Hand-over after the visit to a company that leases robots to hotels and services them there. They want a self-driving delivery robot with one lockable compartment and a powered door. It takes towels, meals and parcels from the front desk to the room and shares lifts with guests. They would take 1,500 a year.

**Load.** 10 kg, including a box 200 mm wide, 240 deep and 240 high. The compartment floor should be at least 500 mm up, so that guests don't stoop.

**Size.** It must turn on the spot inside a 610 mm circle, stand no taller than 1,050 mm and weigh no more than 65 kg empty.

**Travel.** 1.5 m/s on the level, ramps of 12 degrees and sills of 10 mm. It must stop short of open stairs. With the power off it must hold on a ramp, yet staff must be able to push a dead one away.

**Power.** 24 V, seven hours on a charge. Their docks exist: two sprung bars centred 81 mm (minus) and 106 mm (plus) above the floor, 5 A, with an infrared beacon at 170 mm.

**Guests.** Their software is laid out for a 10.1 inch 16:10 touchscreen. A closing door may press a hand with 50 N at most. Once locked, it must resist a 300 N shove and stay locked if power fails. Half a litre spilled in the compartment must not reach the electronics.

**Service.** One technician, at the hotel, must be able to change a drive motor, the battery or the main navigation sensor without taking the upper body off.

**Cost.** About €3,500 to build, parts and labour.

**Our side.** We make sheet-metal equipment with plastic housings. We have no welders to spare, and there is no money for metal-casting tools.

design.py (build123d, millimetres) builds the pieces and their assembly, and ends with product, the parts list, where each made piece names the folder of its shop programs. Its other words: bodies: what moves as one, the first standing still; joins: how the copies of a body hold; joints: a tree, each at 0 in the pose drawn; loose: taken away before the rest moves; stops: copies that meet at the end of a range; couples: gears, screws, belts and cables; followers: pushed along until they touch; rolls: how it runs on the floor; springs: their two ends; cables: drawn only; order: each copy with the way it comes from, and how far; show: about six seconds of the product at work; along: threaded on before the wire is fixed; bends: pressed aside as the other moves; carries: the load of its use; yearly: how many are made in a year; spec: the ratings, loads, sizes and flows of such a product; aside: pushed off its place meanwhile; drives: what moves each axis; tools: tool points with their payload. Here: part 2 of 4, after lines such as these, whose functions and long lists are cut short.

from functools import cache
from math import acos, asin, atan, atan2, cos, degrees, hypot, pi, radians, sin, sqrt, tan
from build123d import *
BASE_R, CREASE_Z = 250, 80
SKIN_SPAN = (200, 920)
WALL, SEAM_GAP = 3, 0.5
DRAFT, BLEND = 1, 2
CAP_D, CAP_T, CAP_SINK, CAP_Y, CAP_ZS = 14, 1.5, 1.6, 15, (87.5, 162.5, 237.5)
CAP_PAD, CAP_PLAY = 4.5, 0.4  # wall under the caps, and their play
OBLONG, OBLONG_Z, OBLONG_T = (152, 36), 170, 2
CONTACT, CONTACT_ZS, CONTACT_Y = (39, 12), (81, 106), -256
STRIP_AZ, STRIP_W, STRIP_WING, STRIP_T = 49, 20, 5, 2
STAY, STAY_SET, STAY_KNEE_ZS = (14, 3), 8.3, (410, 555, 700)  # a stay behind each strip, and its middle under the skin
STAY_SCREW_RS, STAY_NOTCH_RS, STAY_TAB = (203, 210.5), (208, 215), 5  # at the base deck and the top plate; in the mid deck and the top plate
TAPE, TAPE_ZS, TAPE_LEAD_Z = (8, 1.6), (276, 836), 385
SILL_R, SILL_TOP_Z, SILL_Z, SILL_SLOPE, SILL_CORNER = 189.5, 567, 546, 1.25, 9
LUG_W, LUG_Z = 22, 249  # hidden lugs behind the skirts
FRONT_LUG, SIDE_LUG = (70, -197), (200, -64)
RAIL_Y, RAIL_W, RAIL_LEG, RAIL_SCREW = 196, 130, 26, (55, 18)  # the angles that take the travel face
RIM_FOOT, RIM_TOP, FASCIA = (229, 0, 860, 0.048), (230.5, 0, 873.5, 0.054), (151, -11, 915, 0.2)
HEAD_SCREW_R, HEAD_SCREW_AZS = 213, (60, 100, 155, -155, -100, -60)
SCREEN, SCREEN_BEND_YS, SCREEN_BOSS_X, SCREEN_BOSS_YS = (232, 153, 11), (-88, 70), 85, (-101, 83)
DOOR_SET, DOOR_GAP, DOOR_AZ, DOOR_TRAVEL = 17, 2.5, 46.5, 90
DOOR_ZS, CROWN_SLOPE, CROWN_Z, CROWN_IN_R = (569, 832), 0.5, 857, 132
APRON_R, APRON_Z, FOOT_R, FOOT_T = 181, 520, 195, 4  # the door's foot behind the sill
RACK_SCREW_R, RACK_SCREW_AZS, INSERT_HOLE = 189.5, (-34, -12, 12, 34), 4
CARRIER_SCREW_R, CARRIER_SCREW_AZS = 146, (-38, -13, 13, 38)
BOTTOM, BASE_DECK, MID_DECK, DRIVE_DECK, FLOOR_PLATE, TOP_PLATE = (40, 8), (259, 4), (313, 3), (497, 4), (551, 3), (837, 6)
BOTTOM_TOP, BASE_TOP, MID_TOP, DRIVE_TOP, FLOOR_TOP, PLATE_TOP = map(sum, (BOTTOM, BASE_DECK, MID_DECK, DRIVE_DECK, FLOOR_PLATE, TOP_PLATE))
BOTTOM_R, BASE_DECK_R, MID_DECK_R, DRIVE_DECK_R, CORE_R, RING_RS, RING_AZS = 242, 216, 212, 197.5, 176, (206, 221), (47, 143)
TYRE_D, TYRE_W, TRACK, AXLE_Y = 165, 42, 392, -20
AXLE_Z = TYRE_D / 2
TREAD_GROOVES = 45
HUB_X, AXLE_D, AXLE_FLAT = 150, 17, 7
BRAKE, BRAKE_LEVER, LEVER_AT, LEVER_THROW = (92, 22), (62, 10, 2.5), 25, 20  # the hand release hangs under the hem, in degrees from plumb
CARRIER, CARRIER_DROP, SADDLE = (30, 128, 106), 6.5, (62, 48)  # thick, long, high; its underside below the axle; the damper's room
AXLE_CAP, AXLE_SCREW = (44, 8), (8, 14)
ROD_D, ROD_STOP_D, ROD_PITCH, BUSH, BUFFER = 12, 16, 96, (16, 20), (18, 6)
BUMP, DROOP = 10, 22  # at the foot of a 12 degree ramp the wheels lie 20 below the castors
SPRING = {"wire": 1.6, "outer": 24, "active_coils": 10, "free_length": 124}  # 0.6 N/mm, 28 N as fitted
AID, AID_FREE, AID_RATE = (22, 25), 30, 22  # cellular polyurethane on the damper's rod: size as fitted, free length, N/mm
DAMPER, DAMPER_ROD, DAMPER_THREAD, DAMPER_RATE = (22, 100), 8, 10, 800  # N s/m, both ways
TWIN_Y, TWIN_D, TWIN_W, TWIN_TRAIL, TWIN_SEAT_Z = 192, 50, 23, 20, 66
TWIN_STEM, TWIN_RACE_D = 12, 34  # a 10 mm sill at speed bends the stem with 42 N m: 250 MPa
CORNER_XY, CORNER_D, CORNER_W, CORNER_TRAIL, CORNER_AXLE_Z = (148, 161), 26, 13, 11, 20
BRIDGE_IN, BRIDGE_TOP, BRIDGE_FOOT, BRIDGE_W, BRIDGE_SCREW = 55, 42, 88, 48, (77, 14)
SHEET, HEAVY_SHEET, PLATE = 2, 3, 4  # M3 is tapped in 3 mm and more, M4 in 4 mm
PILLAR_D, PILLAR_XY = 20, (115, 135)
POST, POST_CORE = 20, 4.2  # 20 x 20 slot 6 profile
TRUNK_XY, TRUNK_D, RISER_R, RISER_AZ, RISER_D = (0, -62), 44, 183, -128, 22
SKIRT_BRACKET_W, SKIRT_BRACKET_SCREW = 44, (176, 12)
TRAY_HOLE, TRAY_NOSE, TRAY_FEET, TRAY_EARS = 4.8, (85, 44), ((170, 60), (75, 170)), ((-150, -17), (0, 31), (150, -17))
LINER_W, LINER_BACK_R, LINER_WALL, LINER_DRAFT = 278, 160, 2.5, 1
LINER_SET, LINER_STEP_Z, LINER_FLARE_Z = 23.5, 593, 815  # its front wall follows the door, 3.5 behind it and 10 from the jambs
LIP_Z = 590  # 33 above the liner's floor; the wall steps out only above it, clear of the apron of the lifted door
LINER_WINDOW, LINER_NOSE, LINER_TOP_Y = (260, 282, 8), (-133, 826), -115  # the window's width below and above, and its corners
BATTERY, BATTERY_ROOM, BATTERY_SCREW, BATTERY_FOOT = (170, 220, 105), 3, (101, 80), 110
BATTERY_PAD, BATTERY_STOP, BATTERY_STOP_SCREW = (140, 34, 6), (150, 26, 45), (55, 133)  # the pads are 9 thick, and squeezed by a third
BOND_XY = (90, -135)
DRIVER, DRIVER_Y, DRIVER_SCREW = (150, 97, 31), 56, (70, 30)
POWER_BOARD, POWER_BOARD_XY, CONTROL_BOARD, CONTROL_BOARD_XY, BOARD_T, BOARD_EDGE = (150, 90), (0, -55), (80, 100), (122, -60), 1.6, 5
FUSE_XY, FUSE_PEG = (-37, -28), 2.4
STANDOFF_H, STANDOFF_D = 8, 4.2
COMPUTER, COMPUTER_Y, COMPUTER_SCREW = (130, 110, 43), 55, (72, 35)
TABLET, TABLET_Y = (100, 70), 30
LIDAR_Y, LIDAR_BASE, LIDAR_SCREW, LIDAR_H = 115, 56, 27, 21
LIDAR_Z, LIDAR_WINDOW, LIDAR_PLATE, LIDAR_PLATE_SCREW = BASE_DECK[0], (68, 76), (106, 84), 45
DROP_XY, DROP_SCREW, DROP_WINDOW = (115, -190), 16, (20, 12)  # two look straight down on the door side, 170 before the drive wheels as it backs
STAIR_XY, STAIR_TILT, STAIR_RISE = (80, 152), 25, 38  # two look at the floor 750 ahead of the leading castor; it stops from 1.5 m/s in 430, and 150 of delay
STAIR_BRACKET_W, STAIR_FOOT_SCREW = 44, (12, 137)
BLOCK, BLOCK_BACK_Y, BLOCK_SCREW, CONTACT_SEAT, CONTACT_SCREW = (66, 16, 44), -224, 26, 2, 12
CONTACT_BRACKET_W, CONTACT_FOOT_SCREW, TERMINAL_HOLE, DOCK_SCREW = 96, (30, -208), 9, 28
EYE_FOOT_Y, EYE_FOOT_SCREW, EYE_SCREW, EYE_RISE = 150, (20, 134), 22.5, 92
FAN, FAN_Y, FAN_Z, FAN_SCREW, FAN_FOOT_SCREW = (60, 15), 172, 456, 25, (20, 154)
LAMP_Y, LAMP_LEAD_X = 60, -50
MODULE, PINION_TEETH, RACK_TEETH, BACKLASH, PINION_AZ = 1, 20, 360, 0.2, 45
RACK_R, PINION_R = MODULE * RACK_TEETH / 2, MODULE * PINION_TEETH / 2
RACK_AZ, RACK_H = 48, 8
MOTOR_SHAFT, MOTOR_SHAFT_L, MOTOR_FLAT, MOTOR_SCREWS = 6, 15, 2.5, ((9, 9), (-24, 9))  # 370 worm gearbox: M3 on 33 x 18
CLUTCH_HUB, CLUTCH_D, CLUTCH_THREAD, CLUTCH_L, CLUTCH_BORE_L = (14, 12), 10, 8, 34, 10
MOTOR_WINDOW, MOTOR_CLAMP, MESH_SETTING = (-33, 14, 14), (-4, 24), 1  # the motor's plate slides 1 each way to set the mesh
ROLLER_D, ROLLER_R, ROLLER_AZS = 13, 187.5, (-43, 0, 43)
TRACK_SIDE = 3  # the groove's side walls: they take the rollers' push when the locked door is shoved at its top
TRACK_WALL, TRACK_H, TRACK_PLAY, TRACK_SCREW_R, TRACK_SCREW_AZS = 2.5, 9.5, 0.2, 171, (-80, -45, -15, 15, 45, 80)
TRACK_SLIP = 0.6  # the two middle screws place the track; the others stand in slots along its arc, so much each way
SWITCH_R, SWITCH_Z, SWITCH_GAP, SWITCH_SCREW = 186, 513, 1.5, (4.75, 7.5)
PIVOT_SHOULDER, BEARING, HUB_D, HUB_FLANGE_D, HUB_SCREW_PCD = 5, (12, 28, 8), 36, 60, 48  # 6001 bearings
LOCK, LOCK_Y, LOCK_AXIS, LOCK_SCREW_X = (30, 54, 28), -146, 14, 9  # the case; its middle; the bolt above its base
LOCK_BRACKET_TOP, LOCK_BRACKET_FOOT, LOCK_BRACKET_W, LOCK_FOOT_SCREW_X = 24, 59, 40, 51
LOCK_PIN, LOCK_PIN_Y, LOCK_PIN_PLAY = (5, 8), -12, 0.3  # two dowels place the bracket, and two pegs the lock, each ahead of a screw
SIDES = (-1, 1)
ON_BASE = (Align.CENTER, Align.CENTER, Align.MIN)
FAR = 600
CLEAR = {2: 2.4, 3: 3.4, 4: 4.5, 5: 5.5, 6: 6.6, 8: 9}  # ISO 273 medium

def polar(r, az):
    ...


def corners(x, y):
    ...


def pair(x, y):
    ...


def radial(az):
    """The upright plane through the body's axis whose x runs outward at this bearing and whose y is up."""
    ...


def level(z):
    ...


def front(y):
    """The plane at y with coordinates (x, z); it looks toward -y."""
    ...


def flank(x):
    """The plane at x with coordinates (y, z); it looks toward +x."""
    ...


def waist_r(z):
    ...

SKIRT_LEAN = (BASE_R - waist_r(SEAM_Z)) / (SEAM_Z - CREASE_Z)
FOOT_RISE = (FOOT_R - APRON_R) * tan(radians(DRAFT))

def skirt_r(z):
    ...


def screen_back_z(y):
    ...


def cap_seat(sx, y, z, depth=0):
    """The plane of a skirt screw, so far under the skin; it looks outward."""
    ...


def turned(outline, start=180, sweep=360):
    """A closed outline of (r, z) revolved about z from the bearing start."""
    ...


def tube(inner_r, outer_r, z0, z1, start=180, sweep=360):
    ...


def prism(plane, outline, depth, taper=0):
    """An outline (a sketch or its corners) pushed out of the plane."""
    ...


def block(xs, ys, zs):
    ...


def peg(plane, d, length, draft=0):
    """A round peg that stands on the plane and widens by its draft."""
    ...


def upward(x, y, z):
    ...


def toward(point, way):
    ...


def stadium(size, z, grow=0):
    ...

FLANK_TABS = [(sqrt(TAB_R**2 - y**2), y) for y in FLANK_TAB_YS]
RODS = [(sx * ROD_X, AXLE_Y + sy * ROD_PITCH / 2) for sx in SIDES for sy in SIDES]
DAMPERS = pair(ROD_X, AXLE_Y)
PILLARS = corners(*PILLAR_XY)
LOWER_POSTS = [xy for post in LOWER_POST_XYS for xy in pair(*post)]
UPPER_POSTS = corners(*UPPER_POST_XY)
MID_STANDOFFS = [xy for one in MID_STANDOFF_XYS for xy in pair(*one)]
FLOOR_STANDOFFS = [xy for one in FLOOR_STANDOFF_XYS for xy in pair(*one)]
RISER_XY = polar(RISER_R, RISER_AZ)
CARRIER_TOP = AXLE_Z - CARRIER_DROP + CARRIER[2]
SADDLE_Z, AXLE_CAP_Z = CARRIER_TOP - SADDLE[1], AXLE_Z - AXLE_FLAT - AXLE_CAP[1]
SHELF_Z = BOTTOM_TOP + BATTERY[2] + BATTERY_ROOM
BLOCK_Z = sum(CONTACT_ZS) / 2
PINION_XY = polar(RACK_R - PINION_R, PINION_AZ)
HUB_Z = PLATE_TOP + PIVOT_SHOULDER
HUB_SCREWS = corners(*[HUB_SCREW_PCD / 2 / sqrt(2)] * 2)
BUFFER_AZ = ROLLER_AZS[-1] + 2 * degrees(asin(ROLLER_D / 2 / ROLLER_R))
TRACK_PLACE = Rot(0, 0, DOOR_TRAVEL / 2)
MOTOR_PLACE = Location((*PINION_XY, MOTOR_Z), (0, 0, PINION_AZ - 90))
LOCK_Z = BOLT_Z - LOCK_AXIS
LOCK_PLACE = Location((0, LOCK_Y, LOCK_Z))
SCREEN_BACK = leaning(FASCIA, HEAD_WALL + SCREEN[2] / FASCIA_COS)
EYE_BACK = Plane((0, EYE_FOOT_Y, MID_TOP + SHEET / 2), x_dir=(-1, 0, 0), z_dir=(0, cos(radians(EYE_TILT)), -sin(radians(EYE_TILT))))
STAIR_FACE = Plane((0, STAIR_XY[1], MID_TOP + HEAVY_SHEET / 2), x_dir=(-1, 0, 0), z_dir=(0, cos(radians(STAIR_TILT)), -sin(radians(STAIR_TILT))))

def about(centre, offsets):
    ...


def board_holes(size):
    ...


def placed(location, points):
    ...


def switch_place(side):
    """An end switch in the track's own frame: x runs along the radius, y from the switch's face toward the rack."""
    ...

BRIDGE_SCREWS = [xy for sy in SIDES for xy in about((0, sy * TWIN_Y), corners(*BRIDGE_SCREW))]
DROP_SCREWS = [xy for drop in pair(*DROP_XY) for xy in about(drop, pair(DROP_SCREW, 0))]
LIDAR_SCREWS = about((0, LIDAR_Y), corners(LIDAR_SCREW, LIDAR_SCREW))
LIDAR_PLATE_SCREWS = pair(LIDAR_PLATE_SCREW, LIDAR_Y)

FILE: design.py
STAIR_FOOT_SCREWS = [xy for x, _ in pair(*STAIR_XY) for xy in about((x, 0), pair(*STAIR_FOOT_SCREW))]
STAY_FEET, STAY_HEADS = ([polar(r, sx * STRIP_AZ) for sx in SIDES] for r in STAY_SCREW_RS)
DRIVER_SCREWS = about((0, DRIVER_Y), corners(*DRIVER_SCREW))
COMPUTER_SCREWS = about((0, COMPUTER_Y), corners(*COMPUTER_SCREW))
POWER_SCREWS = about(POWER_BOARD_XY, board_holes(POWER_BOARD))
CONTROL_SCREWS = about(CONTROL_BOARD_XY, board_holes(CONTROL_BOARD))
TABLET_SCREWS = about((0, TABLET_Y), board_holes(TABLET))
GEARBOX_HOLES = [(x, sy * y) for x, y in MOTOR_SCREWS for sy in SIDES]
MOTOR_CLAMPS = [(MOTOR_CLAMP[0], sy * MOTOR_CLAMP[1]) for sy in SIDES]
LOCK_SCREWS, LOCK_PEGS = pair(LOCK_SCREW_X, 0), pair(LOCK_SCREW_X, LOCK_PIN_Y)
LOCK_FOOT_SCREWS, LOCK_DOWELS = pair(LOCK_FOOT_SCREW_X, LOCK_Y), pair(LOCK_FOOT_SCREW_X, LOCK_Y + LOCK_PIN_Y)
RAIL_SCREWS = pair(RAIL_SCREW[0], RAIL_Y - RAIL_SCREW[1])
TRACK_LUGS = [polar(TRACK_SCREW_R, az) for az in TRACK_SCREW_AZS]
TRACK_BUFFERS = [polar(ROLLER_R, side * (BUFFER_AZ + DOOR_TRAVEL / 2)) for side in SIDES]
SWITCH_SCREWS = [xy for side in SIDES for xy in placed(switch_place(side), pair(SWITCH_SCREW[0], -SWITCH_SCREW[1]))]
SHELL_TABS = [xy for tab in FLANK_TABS for xy in pair(*tab)]
HEAD_SCREWS = [polar(HEAD_SCREW_R, az) for az in HEAD_SCREW_AZS]


# ---------------------------------------------------------------- sheet metal
def bent(plane, path, t, width):
    """A strip whose middle follows the path, bent at a radius of one thickness; it reaches half its width to each side of the plane."""
    with BuildPart() as strip:
        with BuildSketch(plane):
            with BuildLine():
                FilletPolyline(*path, radius=1.5 * t)
            trace(line_width=t)
        extrude(amount=width / 2, both=True)
    return strip.part


def holes(plane, points, d, depth=20):
    """Round holes that go through the plane, both ways."""
    with BuildPart() as drills:
        with BuildSketch(plane), Locations(points):
            Circle(d / 2)
        extrude(amount=depth / 2, both=True)
    return drills.part


def slots(plane, points, size, corner=2, depth=20):
    with BuildPart() as punches:
        with BuildSketch(plane), Locations(points):
            RectangleRounded(*size, corner)
        extrude(amount=depth / 2, both=True)
    return punches.part


def stay_notches(r):
    """What a deck gives up to both strip stays, from this radius outward."""
    with BuildSketch() as notches:
        with Locations([Location(polar(r + 20, sx * STRIP_AZ), sx * STRIP_AZ) for sx in SIDES]):
            RectangleRounded(STAY[0] + 6, 40, 2)
    return notches.sketch


SINK_D = {4: 9, 6: 13.5}  # ISO 10642 heads


@cache
def make_bottom_plate():
    with BuildPart() as plate:
        with BuildSketch(level(BOTTOM[0])) as plan:
            Circle(BOTTOM_R)
            with Locations(pair(HUB_X - 1 + 60, AXLE_Y)):  # each motor drops out through these, with its brake and its lead
                RectangleRounded(120, TYRE_D + 8, 8, mode=Mode.SUBTRACT)
            with Locations(pair(HUB_X - CARRIER[0] - 2 + 30, AXLE_Y)):
                RectangleRounded(60, AXLE_CAP[0] + 4, 5, mode=Mode.SUBTRACT)
            with Locations([(0, sy * (TWIN_Y + 50)) for sy in SIDES]):
                SlotCenterToCenter(100, 2 * BRIDGE_IN - 2, rotation=90, mode=Mode.SUBTRACT)
            fillet([v for v in plan.vertices() if hypot(v.X, v.Y) > BOTTOM_R - 0.1], 4)
            with Locations(pair(*DROP_XY)):
                RectangleRounded(*DROP_WINDOW, 3, mode=Mode.SUBTRACT)
        extrude(amount=BOTTOM[1])
        with Locations(Plane((0, 0, BOTTOM[0]), x_dir=(1, 0, 0), z_dir=(0, 0, -1))), Locations([(x, -y) for x, y in PILLARS]):
            CounterSinkHole(CLEAR[6] / 2, SINK_D[6] / 2, counter_sink_angle=90)
        add(holes(level(BOTTOM[0]), RODS, CLEAR[6]), mode=Mode.SUBTRACT)  # the rods find their pitch from the carrier before they are tightened
        add(holes(level(BOTTOM[0]), corners(*CORNER_XY), 6), mode=Mode.SUBTRACT)
        add(holes(level(BOTTOM[0]), BRIDGE_SCREWS + corners(*BATTERY_SCREW) + corners(*BATTERY_STOP_SCREW) + [BOND_XY], 4), mode=Mode.SUBTRACT)
        add(holes(level(BOTTOM[0]), DROP_SCREWS, 3), mode=Mode.SUBTRACT)
    return plate.part


@cache
def make_axle_cap():
    """Presses on the axle's flat, and stays 0.5 clear of the carrier."""
    with BuildPart() as cap:
        with BuildSketch():
            RectangleRounded(CARRIER[0], AXLE_CAP[0], 3)
            with Locations(corners(*AXLE_SCREW)):
                Circle(CLEAR[5] / 2, mode=Mode.SUBTRACT)
        extrude(amount=AXLE_CAP[1])
    return cap.part


@cache
def make_castor_bridge():
    t = PLATE
    half = [(BRIDGE_TOP, TWIN_SEAT_Z + t / 2), (BRIDGE_TOP + TWIN_SEAT_Z - BOTTOM_TOP, BOTTOM_TOP + t / 2), (BRIDGE_FOOT, BOTTOM_TOP + t / 2)]
    with BuildPart() as bridge:
        add(bent(front(0), [(-x, z) for x, z in half[::-1]] + half, t, BRIDGE_W))
        add(holes(level(BOTTOM_TOP), corners(*BRIDGE_SCREW), CLEAR[4]), mode=Mode.SUBTRACT)
        add(holes(level(TWIN_SEAT_Z), [(0, 0)], TWIN_STEM + 0.5), mode=Mode.SUBTRACT)
        add(holes(level(TWIN_SEAT_Z), pair(CONTACT_FOOT_SCREW[0], CONTACT_FOOT_SCREW[1] + TWIN_Y), 4), mode=Mode.SUBTRACT)
    return bridge.part


@cache
def make_contact_bracket():
    y, z = BLOCK_BACK_Y + HEAVY_SHEET / 2, TWIN_SEAT_Z + PLATE + HEAVY_SHEET / 2
    with BuildPart() as bracket:
        add(bent(flank(0), [(-TWIN_Y - 11, z), (y, z), (y, OBLONG_Z + 14)], HEAVY_SHEET, CONTACT_BRACKET_W))
        add(holes(level(z), pair(*CONTACT_FOOT_SCREW), CLEAR[4]), mode=Mode.SUBTRACT)
        add(holes(front(y), [(x, z) for x in (-CONTACT_SCREW, 0, CONTACT_SCREW) for z in CONTACT_ZS], TERMINAL_HOLE, 2 * HEAVY_SHEET), mode=Mode.SUBTRACT)  # clear of all that is live
        add(slots(front(y), [(0, OBLONG_Z)], (40, 12), depth=6), mode=Mode.SUBTRACT)
        add(holes(front(y), pair(BLOCK_SCREW, BLOCK_Z), CLEAR[4]), mode=Mode.SUBTRACT)
        add(holes(front(y), pair(DOCK_SCREW, OBLONG_Z), CLEAR[3]), mode=Mode.SUBTRACT)
    return bracket.part


@cache
def make_battery_stop():
    """Two of them hold the pack between their pads. With the travel side's castor and stop unscrewed, it slides out from under its bridge."""
    t, (wide, foot, high) = HEAVY_SHEET, BATTERY_STOP
    y, z = BATTERY[1] / 2 + BATTERY_PAD[2], BOTTOM_TOP + t / 2
    with BuildPart() as stop:
        add(bent(flank(0), [(y + foot, z), (y + t / 2, z), (y + t / 2, BOTTOM_TOP + high)], t, wide))
        add(holes(level(z), pair(*BATTERY_STOP_SCREW), CLEAR[4]), mode=Mode.SUBTRACT)
    return stop.part


@cache
def make_battery_bridge():
    """Guides the battery, and carries the wheel driver and the power board."""
    t = HEAVY_SHEET
    x, z = BATTERY[0] / 2 + 1 + t / 2, BOTTOM_TOP + t / 2
    half = [(x, SHELF_Z + t / 2), (x, z), (BATTERY_FOOT, z)]
    with BuildPart() as bridge:
        add(bent(front(0), [(-u, v) for u, v in half[::-1]] + half, t, BATTERY[1] - 10))
        add(holes(level(z), corners(*BATTERY_SCREW), CLEAR[4]), mode=Mode.SUBTRACT)
        add(holes(level(SHELF_Z), DRIVER_SCREWS, 3), mode=Mode.SUBTRACT)
        add(holes(level(SHELF_Z), POWER_SCREWS, STANDOFF_D), mode=Mode.SUBTRACT)
    return bridge.part


@cache
def make_base_deck():
    t, z = BASE_DECK[1], BASE_DECK[0] + BASE_DECK[1] / 2
    edge_x, edge_y = SIDE_LUG[0] - 10, FRONT_LUG[1] + 10
    with BuildPart() as deck:
        with BuildSketch(level(BASE_DECK[0])):
            Circle(BASE_DECK_R)
            Polygon((-edge_x, edge_y), (edge_x, edge_y), (edge_x, FAR), (-edge_x, FAR), align=None, mode=Mode.INTERSECT)
            with Locations(TRUNK_XY):
                Circle(TRUNK_D / 2, mode=Mode.SUBTRACT)
            with Locations((0, LIDAR_Y)):
                RectangleRounded(*LIDAR_WINDOW, 5, mode=Mode.SUBTRACT)
        extrude(amount=t)
        add(bent(flank(0), [(edge_y + 5, z), (FRONT_LUG[1] + t / 2, z), (FRONT_LUG[1] + t / 2, LUG_Z - 9)], t, 2 * FRONT_LUG[0] + 26))
        for sx in SIDES:
            x = sx * (SIDE_LUG[0] - t / 2)
            add(bent(front(SIDE_LUG[1]), [(sx * (edge_x - 5), z), (x, z), (x, LUG_Z - 9)], t, 26))
            add(holes(flank(x), [(SIDE_LUG[1], LUG_Z)], 4, 8), mode=Mode.SUBTRACT)
        add(holes(front(FRONT_LUG[1]), pair(FRONT_LUG[0], LUG_Z), 4, 8), mode=Mode.SUBTRACT)
        for points, d in (
            (RODS + DAMPERS + PILLARS, CLEAR[6]), (LOWER_POSTS, CLEAR[5]), (corners(*SKIRT_BRACKET_SCREW), CLEAR[4]),
            (MID_STANDOFFS + list(TRAY_EARS) + LIDAR_PLATE_SCREWS, 4), (STAY_FEET, CLEAR[3]),
        ):
            add(holes(level(z), points, d, 2 * t), mode=Mode.SUBTRACT)
    return deck.part


@cache
def make_lidar_plate():
    """Hangs under the base deck's window. With the rear skirt off, two screws let the lidar down."""
    with BuildPart() as plate:
        with BuildSketch(level(LIDAR_Z - HEAVY_SHEET)):
            with Locations((0, LIDAR_Y)):
                RectangleRounded(*LIDAR_PLATE, 8)
        extrude(amount=HEAVY_SHEET)
        add(holes(level(LIDAR_Z), LIDAR_SCREWS, 3), mode=Mode.SUBTRACT)
        add(holes(level(LIDAR_Z), LIDAR_PLATE_SCREWS, CLEAR[4]), mode=Mode.SUBTRACT)
    return plate.part


@cache
def make_skirt_bracket():
    """Hangs from the base deck and joins the two skirts along their seam."""
    t, z = PLATE, BASE_DECK[0] - PLATE / 2
    inside = (CAP_PAD + t / 2) * hypot(1, SKIRT_LEAN)
    with BuildPart() as bracket:
        add(bent(front(0), [(SKIRT_BRACKET_SCREW[0] - 10, z), (skirt_r(z) - inside, z), (skirt_r(CREASE_Z) - inside, CREASE_Z)], t, SKIRT_BRACKET_W))
        add(holes(level(z), [(SKIRT_BRACKET_SCREW[0], sy * SKIRT_BRACKET_SCREW[1]) for sy in SIDES], 4), mode=Mode.SUBTRACT)
        for cap_z in CAP_ZS:
            add(holes(cap_seat(1, 0, cap_z, CAP_PAD), pair(CAP_Y, 0), 4, 10), mode=Mode.SUBTRACT)
    return bracket.part


@cache
def make_mid_deck():
    """The lidar slot's ceiling, and the floor of the electronics bay."""
    plane = level(MID_DECK[0])
    with BuildPart() as deck:
        with BuildSketch(plane):
            Circle(MID_DECK_R)
            with Locations((0, -165)):
                Rectangle(FAR, FAR, align=(Align.CENTER, Align.MIN), mode=Mode.INTERSECT)
            add(stay_notches(STAY_NOTCH_RS[0]), mode=Mode.SUBTRACT)
        extrude(amount=MID_DECK[1])
        add(slots(plane, LOWER_POSTS, (POST + 2, POST + 2), 1), mode=Mode.SUBTRACT)
        for points, d in (([TRUNK_XY], TRUNK_D), (MID_STANDOFFS + RAIL_SCREWS, CLEAR[4]), (CONTROL_SCREWS, STANDOFF_D), (COMPUTER_SCREWS + pair(*EYE_FOOT_SCREW) + STAIR_FOOT_SCREWS, 3)):
            add(holes(plane, points, d), mode=Mode.SUBTRACT)
    return deck.part


@cache
def make_cover_rail():
    """An angle for the travel face's screws; one stands on the mid deck and one hangs under the top plate."""
    y, z = RAIL_Y - PLATE / 2, PLATE / 2
    with BuildPart() as rail:
        add(bent(flank(0), [(RAIL_Y - RAIL_LEG, z), (y, z), (y, RAIL_LEG)], PLATE, RAIL_W))
        add(holes(Plane.XY, RAIL_SCREWS, 4), mode=Mode.SUBTRACT)
        add(holes(front(y), pair(*RAIL_SCREW), 4), mode=Mode.SUBTRACT)
    return rail.part


@cache
def make_camera_bracket():
    z, top = MID_TOP + SHEET / 2, EYE_BACK.from_local_coords((0, EYE_RISE + 12))
    with BuildPart() as bracket:
        add(bent(flank(0), [(EYE_FOOT_SCREW[1] - 9, z), (EYE_FOOT_Y, z), (top.Y, top.Z)], SHEET, 64))
        add(holes(level(z), pair(*EYE_FOOT_SCREW), CLEAR[3]), mode=Mode.SUBTRACT)
        add(holes(EYE_BACK, pair(EYE_SCREW, EYE_RISE), CLEAR[3]), mode=Mode.SUBTRACT)
    return bracket.part


@cache
def make_stair_bracket():
    """Aims a drop sensor at the floor ahead."""
    z, top = MID_TOP + HEAVY_SHEET / 2, STAIR_FACE.from_local_coords((0, STAIR_RISE + 12))
    with BuildPart() as bracket:
        add(bent(flank(0), [(STAIR_FOOT_SCREW[1] - 7, z), (STAIR_XY[1], z), (top.Y, top.Z)], HEAVY_SHEET, STAIR_BRACKET_W))
        add(holes(level(z), pair(*STAIR_FOOT_SCREW), CLEAR[3]), mode=Mode.SUBTRACT)
        add(holes(STAIR_FACE, pair(DROP_SCREW, STAIR_RISE), 3), mode=Mode.SUBTRACT)
        add(slots(STAIR_FACE, [(0, STAIR_RISE)], DROP_WINDOW, 3), mode=Mode.SUBTRACT)
    return bracket.part


STAY_PATH = [(STAY_SET - waist_r(z), z) for z in (BASE_TOP + STAY[1] / 2, *STAY_KNEE_ZS, PLATE_TOP + STAY[1] / 2)]


def on_stay(z):
    """The plane in the middle of a stay's lowest run, at this height; it looks outward."""
    (y0, z0), (y1, z1) = STAY_PATH[:2]
    lean = (y1 - y0) / (z1 - z0)
    return Plane((0, y0 + lean * (z - z0), z), x_dir=(1, 0, 0), z_dir=(0, -1, lean))


@cache
def make_strip_stay():
    """Follows the waist behind a light strip. It carries the LED tape, facing out, and props the end of the top plate's ring on the base deck."""
    (wide, t), (foot_r, head_r), (foot_z, head_z) = STAY, STAY_SCREW_RS, (STAY_PATH[0][1], STAY_PATH[-1][1])
    with BuildPart() as stay:
        add(bent(flank(0), [(STAY_TAB - foot_r, foot_z), *STAY_PATH, (STAY_TAB - head_r, head_z)], t, wide))
        add(holes(level(foot_z), [(0, -foot_r)], 3, 2 * t), mode=Mode.SUBTRACT)
        add(holes(level(head_z), [(0, -head_r)], CLEAR[3], 2 * t), mode=Mode.SUBTRACT)
        add(holes(on_stay(TAPE_LEAD_Z), [(0, 0)], 5), mode=Mode.SUBTRACT)
    return stay.part


@cache
def make_drive_deck():
    plane, (start, end, half) = level(DRIVE_DECK[0]), MOTOR_WINDOW
    with BuildPart() as deck:
        with BuildSketch(plane):
            Circle(DRIVE_DECK_R)
            with Locations((0, 75)):  # a way for the cooling air, under the liner's closed back
                RectangleRounded(120, 90, 20, mode=Mode.SUBTRACT)
            with Locations(Location(PINION_XY, PINION_AZ - 90) * Pos((start + end) / 2, 0)):  # the motor drops out through it with its pinion
                RectangleRounded(end - start, 2 * half, 4, mode=Mode.SUBTRACT)
        extrude(amount=DRIVE_DECK[1])
        for points, d in (
            (LOWER_POSTS + UPPER_POSTS, CLEAR[5]), ([RISER_XY], RISER_D), (pair(*FAN_FOOT_SCREW), CLEAR[3]), (LOCK_DOWELS, LOCK_PIN[0]),
            (FLOOR_STANDOFFS + placed(MOTOR_PLACE, MOTOR_CLAMPS) + LOCK_FOOT_SCREWS, 4), (placed(TRACK_PLACE, TRACK_LUGS + TRACK_BUFFERS), 3),
        ):
            add(holes(plane, points, d), mode=Mode.SUBTRACT)
    return deck.part


@cache
def make_motor_plate():
    """Its origin is on the door motor's shaft, and x runs outward."""
    (start, end, half), (x, y) = MOTOR_WINDOW, MOTOR_CLAMP
    side = [(start + 2, half), (x - 7, y + 7), (x + 8, y + 7), (end + 2, half)]
    with BuildPart() as plate:
        with BuildSketch() as plan:
            Polygon(*[(u, -v) for u, v in side], *side[::-1], align=None)
            fillet(plan.vertices(), 4)
            Circle(MOTOR_SHAFT / 2 + 2, mode=Mode.SUBTRACT)
            with Locations(GEARBOX_HOLES):
                Circle(CLEAR[3] / 2, mode=Mode.SUBTRACT)
            with Locations(MOTOR_CLAMPS):
                SlotCenterToCenter(2 * MESH_SETTING, CLEAR[4], mode=Mode.SUBTRACT)
        extrude(amount=HEAVY_SHEET)
    return plate.part


@cache
def make_lock_bracket():
    """Lifts the door lock over the track and the rack, to the door's apron."""
    t = PLATE
    top, foot = LOCK_Z - t / 2, DRIVE_TOP + t / 2
    half = [(LOCK_BRACKET_TOP, top), (LOCK_BRACKET_TOP + top - foot, foot), (LOCK_BRACKET_FOOT, foot)]
    with BuildPart() as bracket:
        add(bent(front(LOCK_Y), [(-x, z) for x, z in half[::-1]] + half, t, LOCK_BRACKET_W))
        for z, screws_at, pins_at in ((top, placed(LOCK_PLACE, LOCK_SCREWS), placed(LOCK_PLACE, LOCK_PEGS)), (foot, LOCK_FOOT_SCREWS, LOCK_DOWELS)):
            add(holes(level(z), screws_at, CLEAR[4]), mode=Mode.SUBTRACT)
            add(holes(level(z), pins_at, LOCK_PIN[0] + LOCK_PIN_PLAY), mode=Mode.SUBTRACT)
    return bracket.part


@cache
def make_fan_bracket():
    y, z = FAN_Y - HEAVY_SHEET / 2, DRIVE_DECK[0] - HEAVY_SHEET / 2
    with BuildPart() as bracket:
        add(bent(flank(0), [(FAN_FOOT_SCREW[1] - 9, z), (y, z), (y, FAN_Z - FAN[0] / 2 - 3)], HEAVY_SHEET, FAN[0] + 6))
        add(holes(level(z), pair(*FAN_FOOT_SCREW), 3), mode=Mode.SUBTRACT)
        add(holes(front(y), [(0, FAN_Z)], FAN[0] - 4), mode=Mode.SUBTRACT)
        add(holes(front(y), about((0, FAN_Z), corners(FAN_SCREW, FAN_SCREW)), 3), mode=Mode.SUBTRACT)
    return bracket.part


@cache
def make_floor_plate():
    with BuildPart() as plate:
        with BuildSketch(level(FLOOR_PLATE[0])) as plan:
            Circle(CORE_R)
            with Locations((0, LINER_BACK_R - CORE_R)):
                Circle(CORE_R, mode=Mode.INTERSECT)
            Rectangle(LINER_W + 2, FAR, mode=Mode.INTERSECT)
            fillet(plan.vertices(), 15)
        extrude(amount=FLOOR_PLATE[1])
        add(holes(level(FLOOR_PLATE[0]), FLOOR_STANDOFFS, CLEAR[4]), mode=Mode.SUBTRACT)
    return plate.part


def sector(r, start, end):
    with BuildSketch() as plan:
        with BuildLine():
            arc = CenterArc((0, 0), r, start - 90, end - start)
            Polyline(arc @ 1, (0, 0), arc @ 0)
        make_face()
    return plan.sketch


@cache
def make_top_plate():
    """The compartment's ceiling. The door's crown swings through the gap between its middle and its ring, whose ends hang on the strip stays."""
    plane = level(TOP_PLATE[0])
    with BuildPart() as plate:
        with BuildSketch(plane) as plan:
            add(sector(RING_RS[1], RING_AZS[0], 360 - RING_AZS[0]))
            add(sector(RING_RS[0], 0, RING_AZS[1]), mode=Mode.SUBTRACT)
            Circle(CORE_R)
            fillet([v for v in plan.vertices() if hypot(v.X, v.Y) > CORE_R + 1 or v.Y > 0 or v.X < 0], 3)
            add(stay_notches(STAY_NOTCH_RS[1]), mode=Mode.SUBTRACT)
        extrude(amount=TOP_PLATE[1])
        for points, d in ((UPPER_POSTS + [(0, 0)], CLEAR[5]), ([RISER_XY], RISER_D), ([(LAMP_LEAD_X, LAMP_Y)], 8), (RAIL_SCREWS, CLEAR[4]), (SHELL_TABS + HEAD_SCREWS, 4), (STAY_HEADS, 3)):
            add(holes(plane, points, d), mode=Mode.SUBTRACT)
    return plate.part

@cache
def make_door_carrier():
    with BuildPart() as carrier:
        with BuildSketch(level(CROWN_Z)) as plan:
            Polygon((HUB_FLANGE_D / 2, 0), (-HUB_FLANGE_D / 2, 0), polar(CARRIER_SCREW_R + 11, 3 - DOOR_AZ), polar(CARRIER_SCREW_R + 11, DOOR_AZ - 3), align=None)
            add(sector(CARRIER_SCREW_R + 11, 3 - DOOR_AZ, DOOR_AZ - 3))
            Circle(HUB_FLANGE_D / 2)
            fillet(plan.vertices().sort_by(Axis.Y)[:2], 5)
            with Locations([polar(98, az) for az in (-23, 23)]):
                Circle(27, mode=Mode.SUBTRACT)
            Circle(HUB_D / 2 + 0.15, mode=Mode.SUBTRACT)
        extrude(amount=HEAVY_SHEET)
        add(holes(level(CROWN_Z), HUB_SCREWS, CLEAR[4]), mode=Mode.SUBTRACT)
        add(holes(level(CROWN_Z), [polar(CARRIER_SCREW_R, az) for az in CARRIER_SCREW_AZS], 4), mode=Mode.SUBTRACT)
    return carrier.part


SCREEN_SHEET = 1.5


@cache
def make_screen_bracket():
    """Presses the screen against the head, and carries the interface board."""
    t = SCREEN_SHEET
    knees = [(y + FASCIA[3] * t / 4, screen_back_z(y) - t / 2) for y in SCREEN_BEND_YS]
    ends = [(SCREEN_BOSS_YS[0] - 8, knees[0][1]), (SCREEN_BOSS_YS[1] + 8, knees[1][1])]
    with BuildPart() as bracket:
        add(bent(flank(0), [ends[0], *knees, ends[1]], t, 2 * SCREEN_BOSS_X + 24))
        for y, (_, z) in zip(SCREEN_BOSS_YS, knees):
            add(holes(level(z), pair(SCREEN_BOSS_X, y), CLEAR[3]), mode=Mode.SUBTRACT)
        add(holes(SCREEN_BACK, TABLET_SCREWS, STANDOFF_D), mode=Mode.SUBTRACT)
        add(slots(SCREEN_BACK, pair(72, TABLET_Y), (24, 50), 5), mode=Mode.SUBTRACT)
        add(slots(SCREEN_BACK, [(0, -38)], (140, 40), 8), mode=Mode.SUBTRACT)
    return bracket.part


# ---------------------------------------------------------------- posts, turned and milled pieces
TAP_DRILL = {3: 2.5, 4: 3.3, 5: 4.2, 6: 5}
PITCH = {3: 0.5, 4: 0.7, 5: 0.8, 6: 1, 8: 1.25, 12: 1.75}
POST_THREAD, PILLAR_THREAD = 16, 16


def blind_thread(mouth, d, depth):
    """A tapped hole under the plane: the thread at its major diameter, then the drill's further three pitches and its point."""
    r, end = TAP_DRILL[d] / 2, depth + 3 * PITCH[d]
    with BuildPart() as hole:
        with BuildSketch(Plane(mouth.origin, x_dir=mouth.x_dir, z_dir=-mouth.y_dir)):
            Polygon((0, 0), (d / 2, 0), (d / 2, -depth), (r, -depth), (r, -end), (0, -end - r * tan(radians(20))), align=None)
        revolve(axis=Axis(mouth.origin, mouth.z_dir))
    return hole.part


def post_outline():
    """The corners of the 20 x 20 profile with four 6 mm slots."""
    h = POST / 2
    side = [(-h + 1, -h), (-3, -h), (-3, -h + 2), (-5.5, -h + 2), (-5.5, -7), (-3, -4.5)]
    side += [(-x, y) for x, y in side[::-1]]
    return [p for turn in range(4) for p in placed(Rot(0, 0, 90 * turn), side)]


def post(length):
    with BuildPart() as profile:
        add(prism(Plane.XY, post_outline(), length))
        Cylinder(POST_CORE / 2, length, align=ON_BASE, mode=Mode.SUBTRACT)
        for z in (0, length - POST_THREAD):
            add(peg(level(z), 5, POST_THREAD), mode=Mode.SUBTRACT)
    return profile.part


LOWER_POST_L, UPPER_POST_L, PILLAR_L = DRIVE_DECK[0] - BASE_TOP, TOP_PLATE[0] - DRIVE_TOP, BASE_DECK[0] - BOTTOM_TOP
ROD_RUN = CARRIER_TOP + BUMP + BUFFER[1] - BOTTOM_TOP
ROD_FIT, PIVOT_FIT, EASE = 11.95, 11.99, 0.5


@cache
def make_lower_post():
    return post(LOWER_POST_L)


@cache
def make_upper_post():
    return post(UPPER_POST_L)


def spindle(outline, d, depth):
    """A turned piece, tapped at both ends."""
    with BuildPart() as piece:
        add(turned(outline))
        add(blind_thread(level(outline[-1][1]), d, depth), mode=Mode.SUBTRACT)
        add(blind_thread(toward((0, 0, 0), (0, 0, -1)), d, depth), mode=Mode.SUBTRACT)
    return piece.part


@cache
def make_pillar():
    r = PILLAR_D / 2
    return spindle([(0, 0), (r - EASE, 0), (r, EASE), (r, PILLAR_L - EASE), (r - EASE, PILLAR_L), (0, PILLAR_L)], 6, PILLAR_THREAD)


@cache
def make_guide_rod():
    """The carrier slides on the thin part; the thick part guides the spring and stops the upper buffer."""
    r, stop = ROD_FIT / 2, ROD_STOP_D / 2
    return spindle([(0, 0), (r - EASE, 0), (r, EASE), (r, ROD_RUN), (stop, ROD_RUN), (stop, PILLAR_L - EASE), (stop - EASE, PILLAR_L), (0, PILLAR_L)], 6, PILLAR_THREAD)


@cache
def make_spring():
    with BuildPart() as spring:
        add(tube(SPRING["outer"] / 2 - SPRING["wire"], SPRING["outer"] / 2, 0, BASE_DECK[0] - CARRIER_TOP))
    return spring.part


AXLE_THREAD = 14


def carrier_outline():
    (_, long, high), (saddle_w, saddle_h) = CARRIER, SADDLE
    top = high - CARRIER_DROP
    side = [(long / 2, -CARRIER_DROP), (long / 2, top), (saddle_w / 2, top), (saddle_w / 2, top - saddle_h)]
    with BuildSketch() as outline:
        Polygon(*side, *[(-y, z) for y, z in side[::-1]], align=None)
        fillet(outline.vertices().group_by(Axis.Y)[1], 9)
        with Locations((0, -AXLE_D / 2)):
            SlotCenterToCenter(AXLE_D, AXLE_D, rotation=90, mode=Mode.SUBTRACT)
        chamfer([v for v in outline.vertices().group_by(Axis.Y)[0] if abs(v.X) < AXLE_D], EASE)
    return outline.sketch


@cache
def make_wheel_carrier():
    """Its origin is where the axle meets the motor's face. The axle's seat is open below, so the motor comes out with its plugs on."""
    thick, _, high = CARRIER
    with BuildPart() as carrier:
        add(prism(flank(0), carrier_outline(), -thick))
        for x, y in about((-thick / 2, 0), corners(*AXLE_SCREW)):
            add(blind_thread(toward((x, y, -CARRIER_DROP), (0, 0, -1)), 5, AXLE_THREAD), mode=Mode.SUBTRACT)
        add(blind_thread(upward(-thick / 2, 0, SADDLE_Z - AXLE_Z), 6, DAMPER_THREAD + 2), mode=Mode.SUBTRACT)
        for y in (-ROD_PITCH / 2, ROD_PITCH / 2):
            r, top = BUSH[0] / 2, high - CARRIER_DROP
            add(Pos(-thick / 2, y) * turned([(0, -CARRIER_DROP), (r + EASE, -CARRIER_DROP), (r, EASE - CARRIER_DROP), (r, top - EASE), (r + EASE, top), (0, top)]), mode=Mode.SUBTRACT)
    return carrier.part


CONTACT_L, CONTACT_THREAD, CONTACT_EDGE, CONTACT_PLAY = BLOCK_BACK_Y - BLOCK[1] + CONTACT_SEAT - CONTACT_Y, 8, 0.8, 0.1


@cache
def make_charging_contact():
    with BuildPart() as contact:
        with BuildSketch():
            SlotOverall(*CONTACT)
        extrude(amount=CONTACT_L)
        chamfer(contact.edges().group_by(Axis.Z)[-1], CONTACT_EDGE)
        for x in (-CONTACT_SCREW, 0, CONTACT_SCREW):  # the middle one takes the terminal post
            add(blind_thread(toward((x, 0, 0), (0, 0, -1)), 3, CONTACT_THREAD), mode=Mode.SUBTRACT)
    return contact.part


CONTACT_OFFSETS = [z - BLOCK_Z for z in CONTACT_ZS]


@cache
def make_contact_block():
    """Insulates the contacts from the frame."""
    with BuildPart() as holder:
        Box(BLOCK[0], BLOCK[2], BLOCK[1], align=ON_BASE)
        for y in CONTACT_OFFSETS:
            add(prism(level(BLOCK[1]), stadium(CONTACT, y, CONTACT_PLAY), -CONTACT_SEAT), mode=Mode.SUBTRACT)
            add(holes(Plane.XY, pair(CONTACT_SCREW, y), CLEAR[3], 2 * BLOCK[1]), mode=Mode.SUBTRACT)
            add(holes(Plane.XY, [(0, y)], TERMINAL_HOLE, 2 * BLOCK[1]), mode=Mode.SUBTRACT)
        add(holes(Plane.XY, pair(BLOCK_SCREW, 0), 4, 2 * BLOCK[1]), mode=Mode.SUBTRACT)
    return holder.part


PIVOT_L, PIVOT_FOOT_D = PIVOT_SHOULDER + 2 * BEARING[2] - 0.1, 16


@cache
def make_pivot_pin():
    r, foot = PIVOT_FIT / 2, PIVOT_FOOT_D / 2
    with BuildPart() as pin:
        add(turned([(2.5, 0), (foot - EASE, 0), (foot, EASE), (foot, PIVOT_SHOULDER), (r, PIVOT_SHOULDER), (r, PIVOT_L - EASE), (r - EASE, PIVOT_L), (2.5, PIVOT_L)]))  # M5 through
    return pin.part


HUB_L, HUB_LIP_D, HUB_FLANGE_T, HUB_BORE = 2 * BEARING[2] + 2, 24, 6, BEARING[1] - 0.02  # N7 for the 6001 bearings
HUB_SEAT = CROWN_Z - HUB_Z


@cache
def make_door_hub():
    bore, r, flange, under = HUB_BORE / 2, HUB_D / 2, HUB_FLANGE_D / 2, HUB_SEAT - HUB_FLANGE_T
    with BuildPart() as hub:
        add(turned([
            (bore + EASE, 0), (r, 0), (r, under), (flange, under), (flange, HUB_SEAT), (r, HUB_SEAT), (r, HUB_L - EASE), (r - EASE, HUB_L),
            (HUB_LIP_D / 2, HUB_L), (HUB_LIP_D / 2, 2 * BEARING[2]), (bore, 2 * BEARING[2]), (bore, EASE),
        ]))
        add(holes(level(HUB_SEAT), HUB_SCREWS, 4), mode=Mode.SUBTRACT)
    return hub.part


# ---------------------------------------------------------------- door drive and liner
def gear_teeth(teeth, inner, outer, thick, first, count):
    """The edges of involute teeth between two radii, thick at the pitch circle, the first at that angle from +x."""
    pitch = MODULE * teeth / 2
    base = pitch * cos(radians(20))
    involute = lambda r: tan(acos(min(base / r, 1))) - acos(min(base / r, 1))
    half = lambda r: thick / 2 / pitch + involute(pitch) - involute(r)
    radii = [max(inner, base), (max(inner, base) + outer) / 2, outer]
    edges = []
    for k in range(count):
        middle = radians(first + 360 * k / teeth)
        at = lambda r, side, turn=0: Vector(r * cos(middle + turn + side * half(r)), r * sin(middle + turn + side * half(r)))
        for side in SIDES:
            edges.append(Edge.make_three_point_arc(*[at(r, side) for r in radii]) if teeth < 100 else Edge.make_line(at(inner, side), at(outer, side)))
            if inner < base:
                edges.append(Edge.make_line(at(inner, side), at(base, side)))
        edges.append(Edge.make_line(at(outer, -1), at(outer, 1)))
        if k + 1 < count or count == teeth:
            edges.append(Edge.make_line(at(inner, 1), at(inner, -1, 2 * pi / teeth)))
    return edges


SET_SCREW_Z, CLUTCH_FIT, REAM_RUN = 6, CLUTCH_D - 0.04, 0.5
DISC_Z = CLUTCH_HUB[1] + RACK_H
JOURNAL_Z = DISC_Z - 1.5


@cache
def make_pinion():
    """It has no key: it is the clutch's slipping member."""
    with BuildPart() as pinion:
        with BuildSketch():
            make_face(gear_teeth(PINION_TEETH, PINION_R - 1.25 * MODULE, PINION_R + MODULE, pi * MODULE / 2 - BACKLASH / 2, 0, PINION_TEETH))
            Circle(CLUTCH_D / 2, mode=Mode.SUBTRACT)
        extrude(amount=RACK_H)
    return pinion.part


@cache
def make_clutch_hub():
    """Set-screwed to the motor's flat; the pinion turns on its journal, and the end is threaded M8."""
    (d, seat), r, end, bore = CLUTCH_HUB, CLUTCH_FIT / 2, CLUTCH_THREAD / 2, MOTOR_SHAFT / 2
    with BuildPart() as hub:
        add(turned([
            (bore, 0), (d / 2, 0), (d / 2, seat), (r, seat), (r, JOURNAL_Z - EASE), (r - EASE, JOURNAL_Z), (end, JOURNAL_Z), (end, CLUTCH_L - 2 * EASE), (end - 2 * EASE, CLUTCH_L), (0, CLUTCH_L),
            (0, CLUTCH_BORE_L + REAM_RUN + (bore - 0.1) * tan(radians(20))), (bore - 0.1, CLUTCH_BORE_L + REAM_RUN), (bore - 0.1, CLUTCH_BORE_L), (bore, CLUTCH_BORE_L),
        ]))
        add(peg(toward((0, 0, SET_SCREW_Z), (-1, 0, 0)), 3, d), mode=Mode.SUBTRACT)
    return hub.part


ROLLER_BOSS_D = 9


@cache
def make_rack():
    """An arc of an internal gear, under the door's foot. Its ends press the end switches."""
    z0, tip, rim = APRON_Z - RACK_H, RACK_R - MODULE, APRON_R + WALL
    top = [(FOOT_R, APRON_Z + FOOT_RISE), (APRON_R, APRON_Z), (tip, APRON_Z)]
    end = degrees(2.5 / RACK_R)
    gaps = gear_teeth(RACK_TEETH, tip - 0.2, RACK_R + 1.25 * MODULE, pi * MODULE / 2 + BACKLASH, 1 - RACK_AZ - 90, 2 * RACK_AZ - 1)
    with BuildPart() as rack:
        add(turned([(tip, z0), (rim, z0), (rim, APRON_Z - WALL), (FOOT_R, APRON_Z - WALL), *top], -RACK_AZ, 2 * RACK_AZ))
        for start in (-RACK_AZ, RACK_AZ - end):
            add(turned([(rim, z0), (FOOT_R, z0), (FOOT_R, APRON_Z - WALL), (rim, APRON_Z - WALL)], start, end))
        for az in ROLLER_AZS:
            add(peg(upward(*polar(ROLLER_R, az), z0), ROLLER_BOSS_D, RACK_H - WALL))
            add(peg(upward(*polar(ROLLER_R, az), z0), 4, 2 * RACK_H), mode=Mode.SUBTRACT)
        with BuildSketch(level(z0)):
            with BuildLine():
                add(gaps)
                Polyline(gaps[0] @ 0, (0, 0), gaps[-2] @ 0)
            make_face()
        extrude(amount=2 * RACK_H, mode=Mode.SUBTRACT)
        add(holes(level(APRON_Z), [polar(RACK_SCREW_R, az) for az in RACK_SCREW_AZS], CLEAR[3]), mode=Mode.SUBTRACT)
    return rack.part


@cache
def make_door_track():
    groove, floor, top = ROLLER_D / 2 + TRACK_PLAY, DRIVE_TOP + TRACK_WALL, DRIVE_TOP + TRACK_H
    run = BUFFER_AZ + DOOR_TRAVEL / 2 + degrees(groove / ROLLER_R)
    end, lean = degrees(TRACK_WALL / ROLLER_R), 0.1
    inner, outer = ROLLER_R - groove - TRACK_SIDE, ROLLER_R + groove + TRACK_SIDE
    with BuildPart() as track:
        add(turned([(inner, DRIVE_TOP), (outer, DRIVE_TOP), (outer - lean, top), (inner + lean, top)], -run - end, 2 * (run + end)))
        add(turned([(ROLLER_R - groove, floor), (ROLLER_R + groove, floor), (ROLLER_R + groove + lean, top), (ROLLER_R - groove - lean, top)], -run, 2 * run), mode=Mode.SUBTRACT)
        for start in (-run - 3.5, run):
            add(tube(inner - 2, outer, DRIVE_TOP, floor, start, 3.5))
        with BuildSketch(level(DRIVE_TOP)):
            for az in TRACK_SCREW_AZS:
                with Locations(polar(TRACK_SCREW_R + 2, az)):
                    SlotOverall(16, 11, rotation=az - 90)
        extrude(amount=TRACK_WALL)
        add(holes(level(DRIVE_TOP), TRACK_LUGS[2:-2], CLEAR[3]), mode=Mode.SUBTRACT)
        with BuildSketch(level(DRIVE_TOP)):
            for x, y in TRACK_LUGS[:2] + TRACK_LUGS[-2:] + TRACK_BUFFERS:
                with Locations((x, y)):
                    SlotCenterToCenter(2 * TRACK_SLIP, CLEAR[3], rotation=degrees(atan2(y, x)) + 90)
        extrude(amount=TRACK_WALL, mode=Mode.SUBTRACT)
        for x, y in SWITCH_SCREWS:
            add(peg(upward(x, y, floor), 5.2, SWITCH_Z - floor, -DRAFT))
            add(peg(upward(x, y, SWITCH_Z - 8), 1.7, 8, 0.5), mode=Mode.SUBTRACT)
    return track.part


def liner_plan(grow):
    with BuildSketch() as plan:
        Circle(LINER_BACK_R + grow)
        Rectangle(FAR, FAR / 2, align=(Align.CENTER, Align.MAX))
        Rectangle(LINER_W + 2 * grow, FAR, mode=Mode.INTERSECT)
        fillet(plan.vertices().group_by(Axis.Y)[-1], 40 + grow)
    return plan.sketch


def lip_r(z):
    """The outside of the liner's lip, behind the door's apron."""
    return APRON_R - DOOR_GAP - (SILL_TOP_Z + 6 - z) * tan(radians(DRAFT))


def behind_door(depth):
    """All that lies more than depth behind the outside of the liner's front wall."""
    z0, z1, top = LINER_STEP_Z + 4 + depth / 2, LINER_FLARE_Z, SKIN_SPAN[1]
    with BuildPart() as room:
        with BuildSketch(radial(180)):
            with BuildLine():
                arc = ThreePointArc(*[(waist_r(z) - LINER_SET - depth, z) for z in (z0, (z0 + z1) / 2, z1)])
                lip = [(lip_r(z) - depth, z) for z in (FLOOR_PLATE[0], LINER_STEP_Z + depth / 2)]
                Polyline(arc @ 1, ((arc @ 1).X + (top - z1) * tan(radians(DRAFT)), top), (0, top), (0, FLOOR_PLATE[0]), *lip, arc @ 0)
            make_face()
        revolve(axis=Axis.Z)
    return room.part


@cache
def liner_form(depth=0):
    """The liner as a solid."""
    return prism(level(FLOOR_TOP + WALL * bool(depth)), liner_plan(LINER_WALL - depth), 300, taper=-LINER_DRAFT) & behind_door(depth)


@cache
def make_liner():
    """A tub with a window toward the door; the top plate is its ceiling. The lip holds back half a litre on a 12 degree ramp, and the screws are bedded in silicone."""
    floor, top, (foot_w, top_w, corner) = FLOOR_TOP + WALL, TOP_PLATE[0] - 0.5, LINER_WINDOW
    with BuildSketch() as window:
        Polygon((-foot_w / 2, LIP_Z), (foot_w / 2, LIP_Z), (top_w / 2, top), (-top_w / 2, top), align=None)
        fillet(window.vertices().group_by(Axis.Y)[0], corner)
    with BuildPart() as liner:
        add(liner_form())
        add(liner_form(LINER_WALL), mode=Mode.SUBTRACT)
        add(prism(front(0), window.sketch, BASE_R), mode=Mode.SUBTRACT)
        add(prism(flank(-FAR / 2), [(-FAR, LINER_NOSE[1]), LINER_NOSE, (LINER_TOP_Y, top), (FAR, top), (FAR, 1000), (-FAR, 1000)], FAR), mode=Mode.SUBTRACT)
        with Locations(level(floor)), Locations(FLOOR_STANDOFFS):
            CounterSinkHole(CLEAR[4] / 2, SINK_D[4] / 2, WALL, 90)
    return liner.part


def board_outline(size):
    with BuildSketch() as outline:
        RectangleRounded(*size, 3)
    return outline.sketch


def board(size):
    with BuildPart() as bare:
        with BuildSketch():
            add(board_outline(size))
            with Locations(board_holes(size)):
                Circle(1.6, mode=Mode.SUBTRACT)
        extrude(amount=BOARD_T)
    return bare.part


@cache
def make_power_board():
    with BuildPart() as bare:
        add(board(POWER_BOARD))
        add(holes(Plane.XY, [FUSE_XY], FUSE_PEG), mode=Mode.SUBTRACT)
    return bare.part


@cache
def make_control_board():
    return board(CONTROL_BOARD)


# ---------------------------------------------------------------- bought units
# Hub motor, 27 slots and 30 poles: z runs outward along the axle from the mounting face
WHEEL_Z0 = (TRACK - TYRE_W) / 2 - HUB_X
WHEEL_Z1, RIM_R = WHEEL_Z0 + TYRE_W, 68
STACK_ZS, MAGNET_RS, HUB_BEARING_ZS = (WHEEL_Z0 + 12, WHEEL_Z1 - 12), (59, 63), (WHEEL_Z0 + 1, WHEEL_Z1 - 13)
BRAKE_ZS, BRAKE_DISC, LEVER_Z, LEVER_RING_R = (WHEEL_Z0 - 1 - BRAKE[1], WHEEL_Z0 - 1), (40, 17.5, 21), 12, 20


@cache
def make_hub_axle():
    """The fixed axle with its flat and collar, and the inner rings of both 6003 bearings. The leads come out of its end."""
    r, fit, end, collar = AXLE_D / 2, AXLE_D / 2 - 0.02, -CARRIER[0], BRAKE_ZS[0]
    with BuildPart() as axle:
        add(turned([(4.5, end), (fit, end), (fit, 0), (15, 0), (15, collar), (r, collar), (r, WHEEL_Z1 - 3), (0, WHEEL_Z1 - 3), (0, STACK_ZS[0]), (4.5, STACK_ZS[0])]))
        add(block((AXLE_FLAT, AXLE_D), (-r, r), (end, 0)), mode=Mode.SUBTRACT)
        for z in HUB_BEARING_ZS:
            add(tube(r, 12.9, z, z + 10))
    return axle.part


def lever_outline(throw=0):
    """The release lever's ring and arm, or the room that they sweep."""
    reach, wide, _ = BRAKE_LEVER
    arm = [xy for turn, side in ((0, -1), (throw, 1)) for xy in placed(Rot(0, 0, LEVER_AT + turn), [(0, side * wide / 2), (reach, side * wide / 2)][::-side])]
    with BuildSketch() as outline:
        Polygon(*arm, align=None)
        Circle(LEVER_RING_R + 0.1 * bool(throw))
    return outline.sketch


@cache
def make_hub_brake():
    """Coil, springs, armature and counter plate round the rotor's disc."""
    (z0, z1), (disc_r, face, back), r = BRAKE_ZS, BRAKE_DISC, BRAKE[0] / 2
    with BuildPart() as brake:
        add(turned([(AXLE_D / 2, z0), (r, z0), (r, z1), (18, z1), (18, back), (disc_r + 1, back), (disc_r + 1, face), (AXLE_D / 2, face)]))
        add(prism(level(LEVER_Z - 0.1), lever_outline(LEVER_THROW), BRAKE_LEVER[2] + 0.2), mode=Mode.SUBTRACT)
    return brake.part


@cache
def make_brake_lever():
    """Thrown over, its cam lifts the armature and stays in a detent, so a dead robot can be pushed."""
    with BuildPart() as lever:
        with BuildSketch(level(LEVER_Z)):
            add(lever_outline())
            Circle(AXLE_D / 2 + 0.05, mode=Mode.SUBTRACT)
        extrude(amount=BRAKE_LEVER[2])
    return lever.part


@cache
def make_hub_stator():
    z0, z1 = STACK_ZS
    with BuildPart() as stator:
        add(turned([(AXLE_D / 2, z0 + 2), (14, z0 + 2), (14, z0 + 7), (36, z0 + 7), (36, z0), (MAGNET_RS[0] - 0.5, z0), (MAGNET_RS[0] - 0.5, z1), (36, z1), (36, z0 + 11), (14, z0 + 11), (14, z1 - 3), (AXLE_D / 2, z1 - 3)]))
        with BuildSketch(level(z0)), PolarLocations(51, 27):
            Rectangle(16, 2.5)
        extrude(amount=z1 - z0, mode=Mode.SUBTRACT)
        add(tube(42, 55, z0 - 4, z0) + tube(42, 55, z1, z1 + 4))  # the winding's heads
        add(tube(24, 42, z0 - 4, z0 - 2.4))  # Hall sensors and encoder
    return stator.part


@cache
def make_hub_rotor():
    """The drum with both covers, the bearings' outer rings, the magnets and the brake's disc."""
    z0, z1, (inner, outer), (disc_r, face, back) = WHEEL_Z0, WHEEL_Z1, HUB_BEARING_ZS, BRAKE_DISC
    with BuildPart() as rotor:
        add(turned([
            (13, face + 0.1), (disc_r, face + 0.1), (disc_r, back - 0.1), (17, back - 0.1), (17, z0), (RIM_R, z0), (RIM_R, z1), (0, z1), (0, z1 - 2), (13, z1 - 2), (13, outer), (20, outer), (20, z1 - 3),
            (MAGNET_RS[1], z1 - 3), (MAGNET_RS[1], z0 + 3), (20, z0 + 3), (20, inner + 10), (13, inner + 10),
        ]))
        with BuildSketch(level(STACK_ZS[0])), PolarLocations(sum(MAGNET_RS) / 2 + 0.25, 30):
            Rectangle(MAGNET_RS[1] - MAGNET_RS[0] + 0.5, 11)
        extrude(amount=STACK_ZS[1] - STACK_ZS[0])
    return rotor.part


@cache
def make_tyre():
    with BuildPart() as tyre:
        add(tube(RIM_R, TYRE_D / 2, WHEEL_Z0, WHEEL_Z1))
        fillet(tyre.edges().filter_by(GeomType.CIRCLE).group_by(SortBy.RADIUS)[-1], 7)
        for z, way in ((WHEEL_Z0, 1), (WHEEL_Z1, -1)):
            with BuildSketch(level(z)), PolarLocations(TYRE_D / 2 - 2, TREAD_GROOVES):
                Rectangle(9, 4)
            extrude(amount=way * 12, mode=Mode.SUBTRACT)
    return tyre.part


def ring(bore, outside, height, ease=0):
    with BuildPart() as piece:
        add(tube(bore / 2, outside / 2, 0, height))
        if ease:
            chamfer(piece.edges().filter_by(GeomType.CIRCLE).group_by(SortBy.RADIUS)[-1], ease)
    return piece.part


@cache
def make_damper_body():
    """It hangs under the base deck by a screw; its lower end presses the spring aid."""
    (d, length), rod = DAMPER, DAMPER_ROD / 2 + 0.05
    return turned([(rod, 0), (d / 2, 0), (d / 2, length), (3, length), (3, length - 14), (0, length - 14), (0, length - 18), (d / 2 - 2, length - 18), (d / 2 - 2, 6), (rod, 6)])


@cache
def make_damper_rod():
    r, piston_r, piston = DAMPER_ROD / 2, DAMPER[0] / 2 - 2.05, AID[1] + 36
    return turned([(0, -DAMPER_THREAD), (3, -DAMPER_THREAD), (3, 0), (r, 0), (r, piston), (piston_r, piston), (piston_r, piston + 8), (0, piston + 8)])


def hexagon(flats, z0, z1):
    with BuildPart() as piece:
        with BuildSketch(level(z0)):
            RegularPolygon(flats / 2, 6, major_radius=False)
        extrude(amount=z1 - z0)
    return piece.part


def across(y, z, d, x0, x1):
    """A round piece that lies along x."""
    return peg(toward((x0, y, z), (1, 0, 0)), d, x1 - x0)


TWIN_RACE_Z = TWIN_SEAT_Z - 11


@cache
def make_twin_stem():
    with BuildPart() as stem:
        add(peg(level(TWIN_RACE_Z), TWIN_STEM, TWIN_SEAT_Z + 20 - TWIN_RACE_Z))
        add(hexagon(24, TWIN_SEAT_Z - 3, TWIN_SEAT_Z))
        add(peg(level(TWIN_RACE_Z), TWIN_RACE_D - 8, 4))  # the ball race's inner ring
    return stem.part


@cache
def make_twin_body():
    top, axle = TWIN_SEAT_Z - 3, TWIN_D / 2
    with BuildPart() as body:
        add(peg(level(TWIN_D + 1), TWIN_RACE_D, top - TWIN_D - 1))
        add(prism(flank(-2.5), [(8, TWIN_D + 1), (8, top), (-TWIN_TRAIL, TWIN_D + 3), (-TWIN_TRAIL, axle), (-TWIN_TRAIL + 10, axle)], 5))
        add(across(-TWIN_TRAIL, axle, TWIN_D - 12, -2.5, 2.5))
        add(across(-TWIN_TRAIL, axle, 8.1, -3, 3), mode=Mode.SUBTRACT)
        add(peg(level(TWIN_RACE_Z), TWIN_STEM + 0.1, 20), mode=Mode.SUBTRACT)
        add(peg(level(TWIN_RACE_Z - 0.1), TWIN_RACE_D - 7.9, 4.2), mode=Mode.SUBTRACT)
    return body.part


@cache
def make_twin_wheels():
    with BuildPart() as wheels:
        for x in (-2.8 - TWIN_W, 2.8):
            add(across(-TWIN_TRAIL, TWIN_D / 2, TWIN_D, x, x + TWIN_W))
        rims = wheels.edges().filter_by(GeomType.CIRCLE).sort_by(Axis.X)
        fillet([rims[0], rims[3]], 9)
        fillet([e for e in wheels.edges().filter_by(GeomType.CIRCLE) if abs(e.center().X) < 3], 6)
        add(across(-TWIN_TRAIL, TWIN_D / 2, 8, -3, 3))
    return wheels.part


@cache
def make_corner_stem():
    with BuildPart() as stem:
        add(peg(level(BOTTOM[0] - 5), 6, 13))
        add(hexagon(19, BOTTOM[0] - 2, BOTTOM[0]))
        add(peg(level(BOTTOM[0] - 5.5), 11, 1.3))
    return stem.part
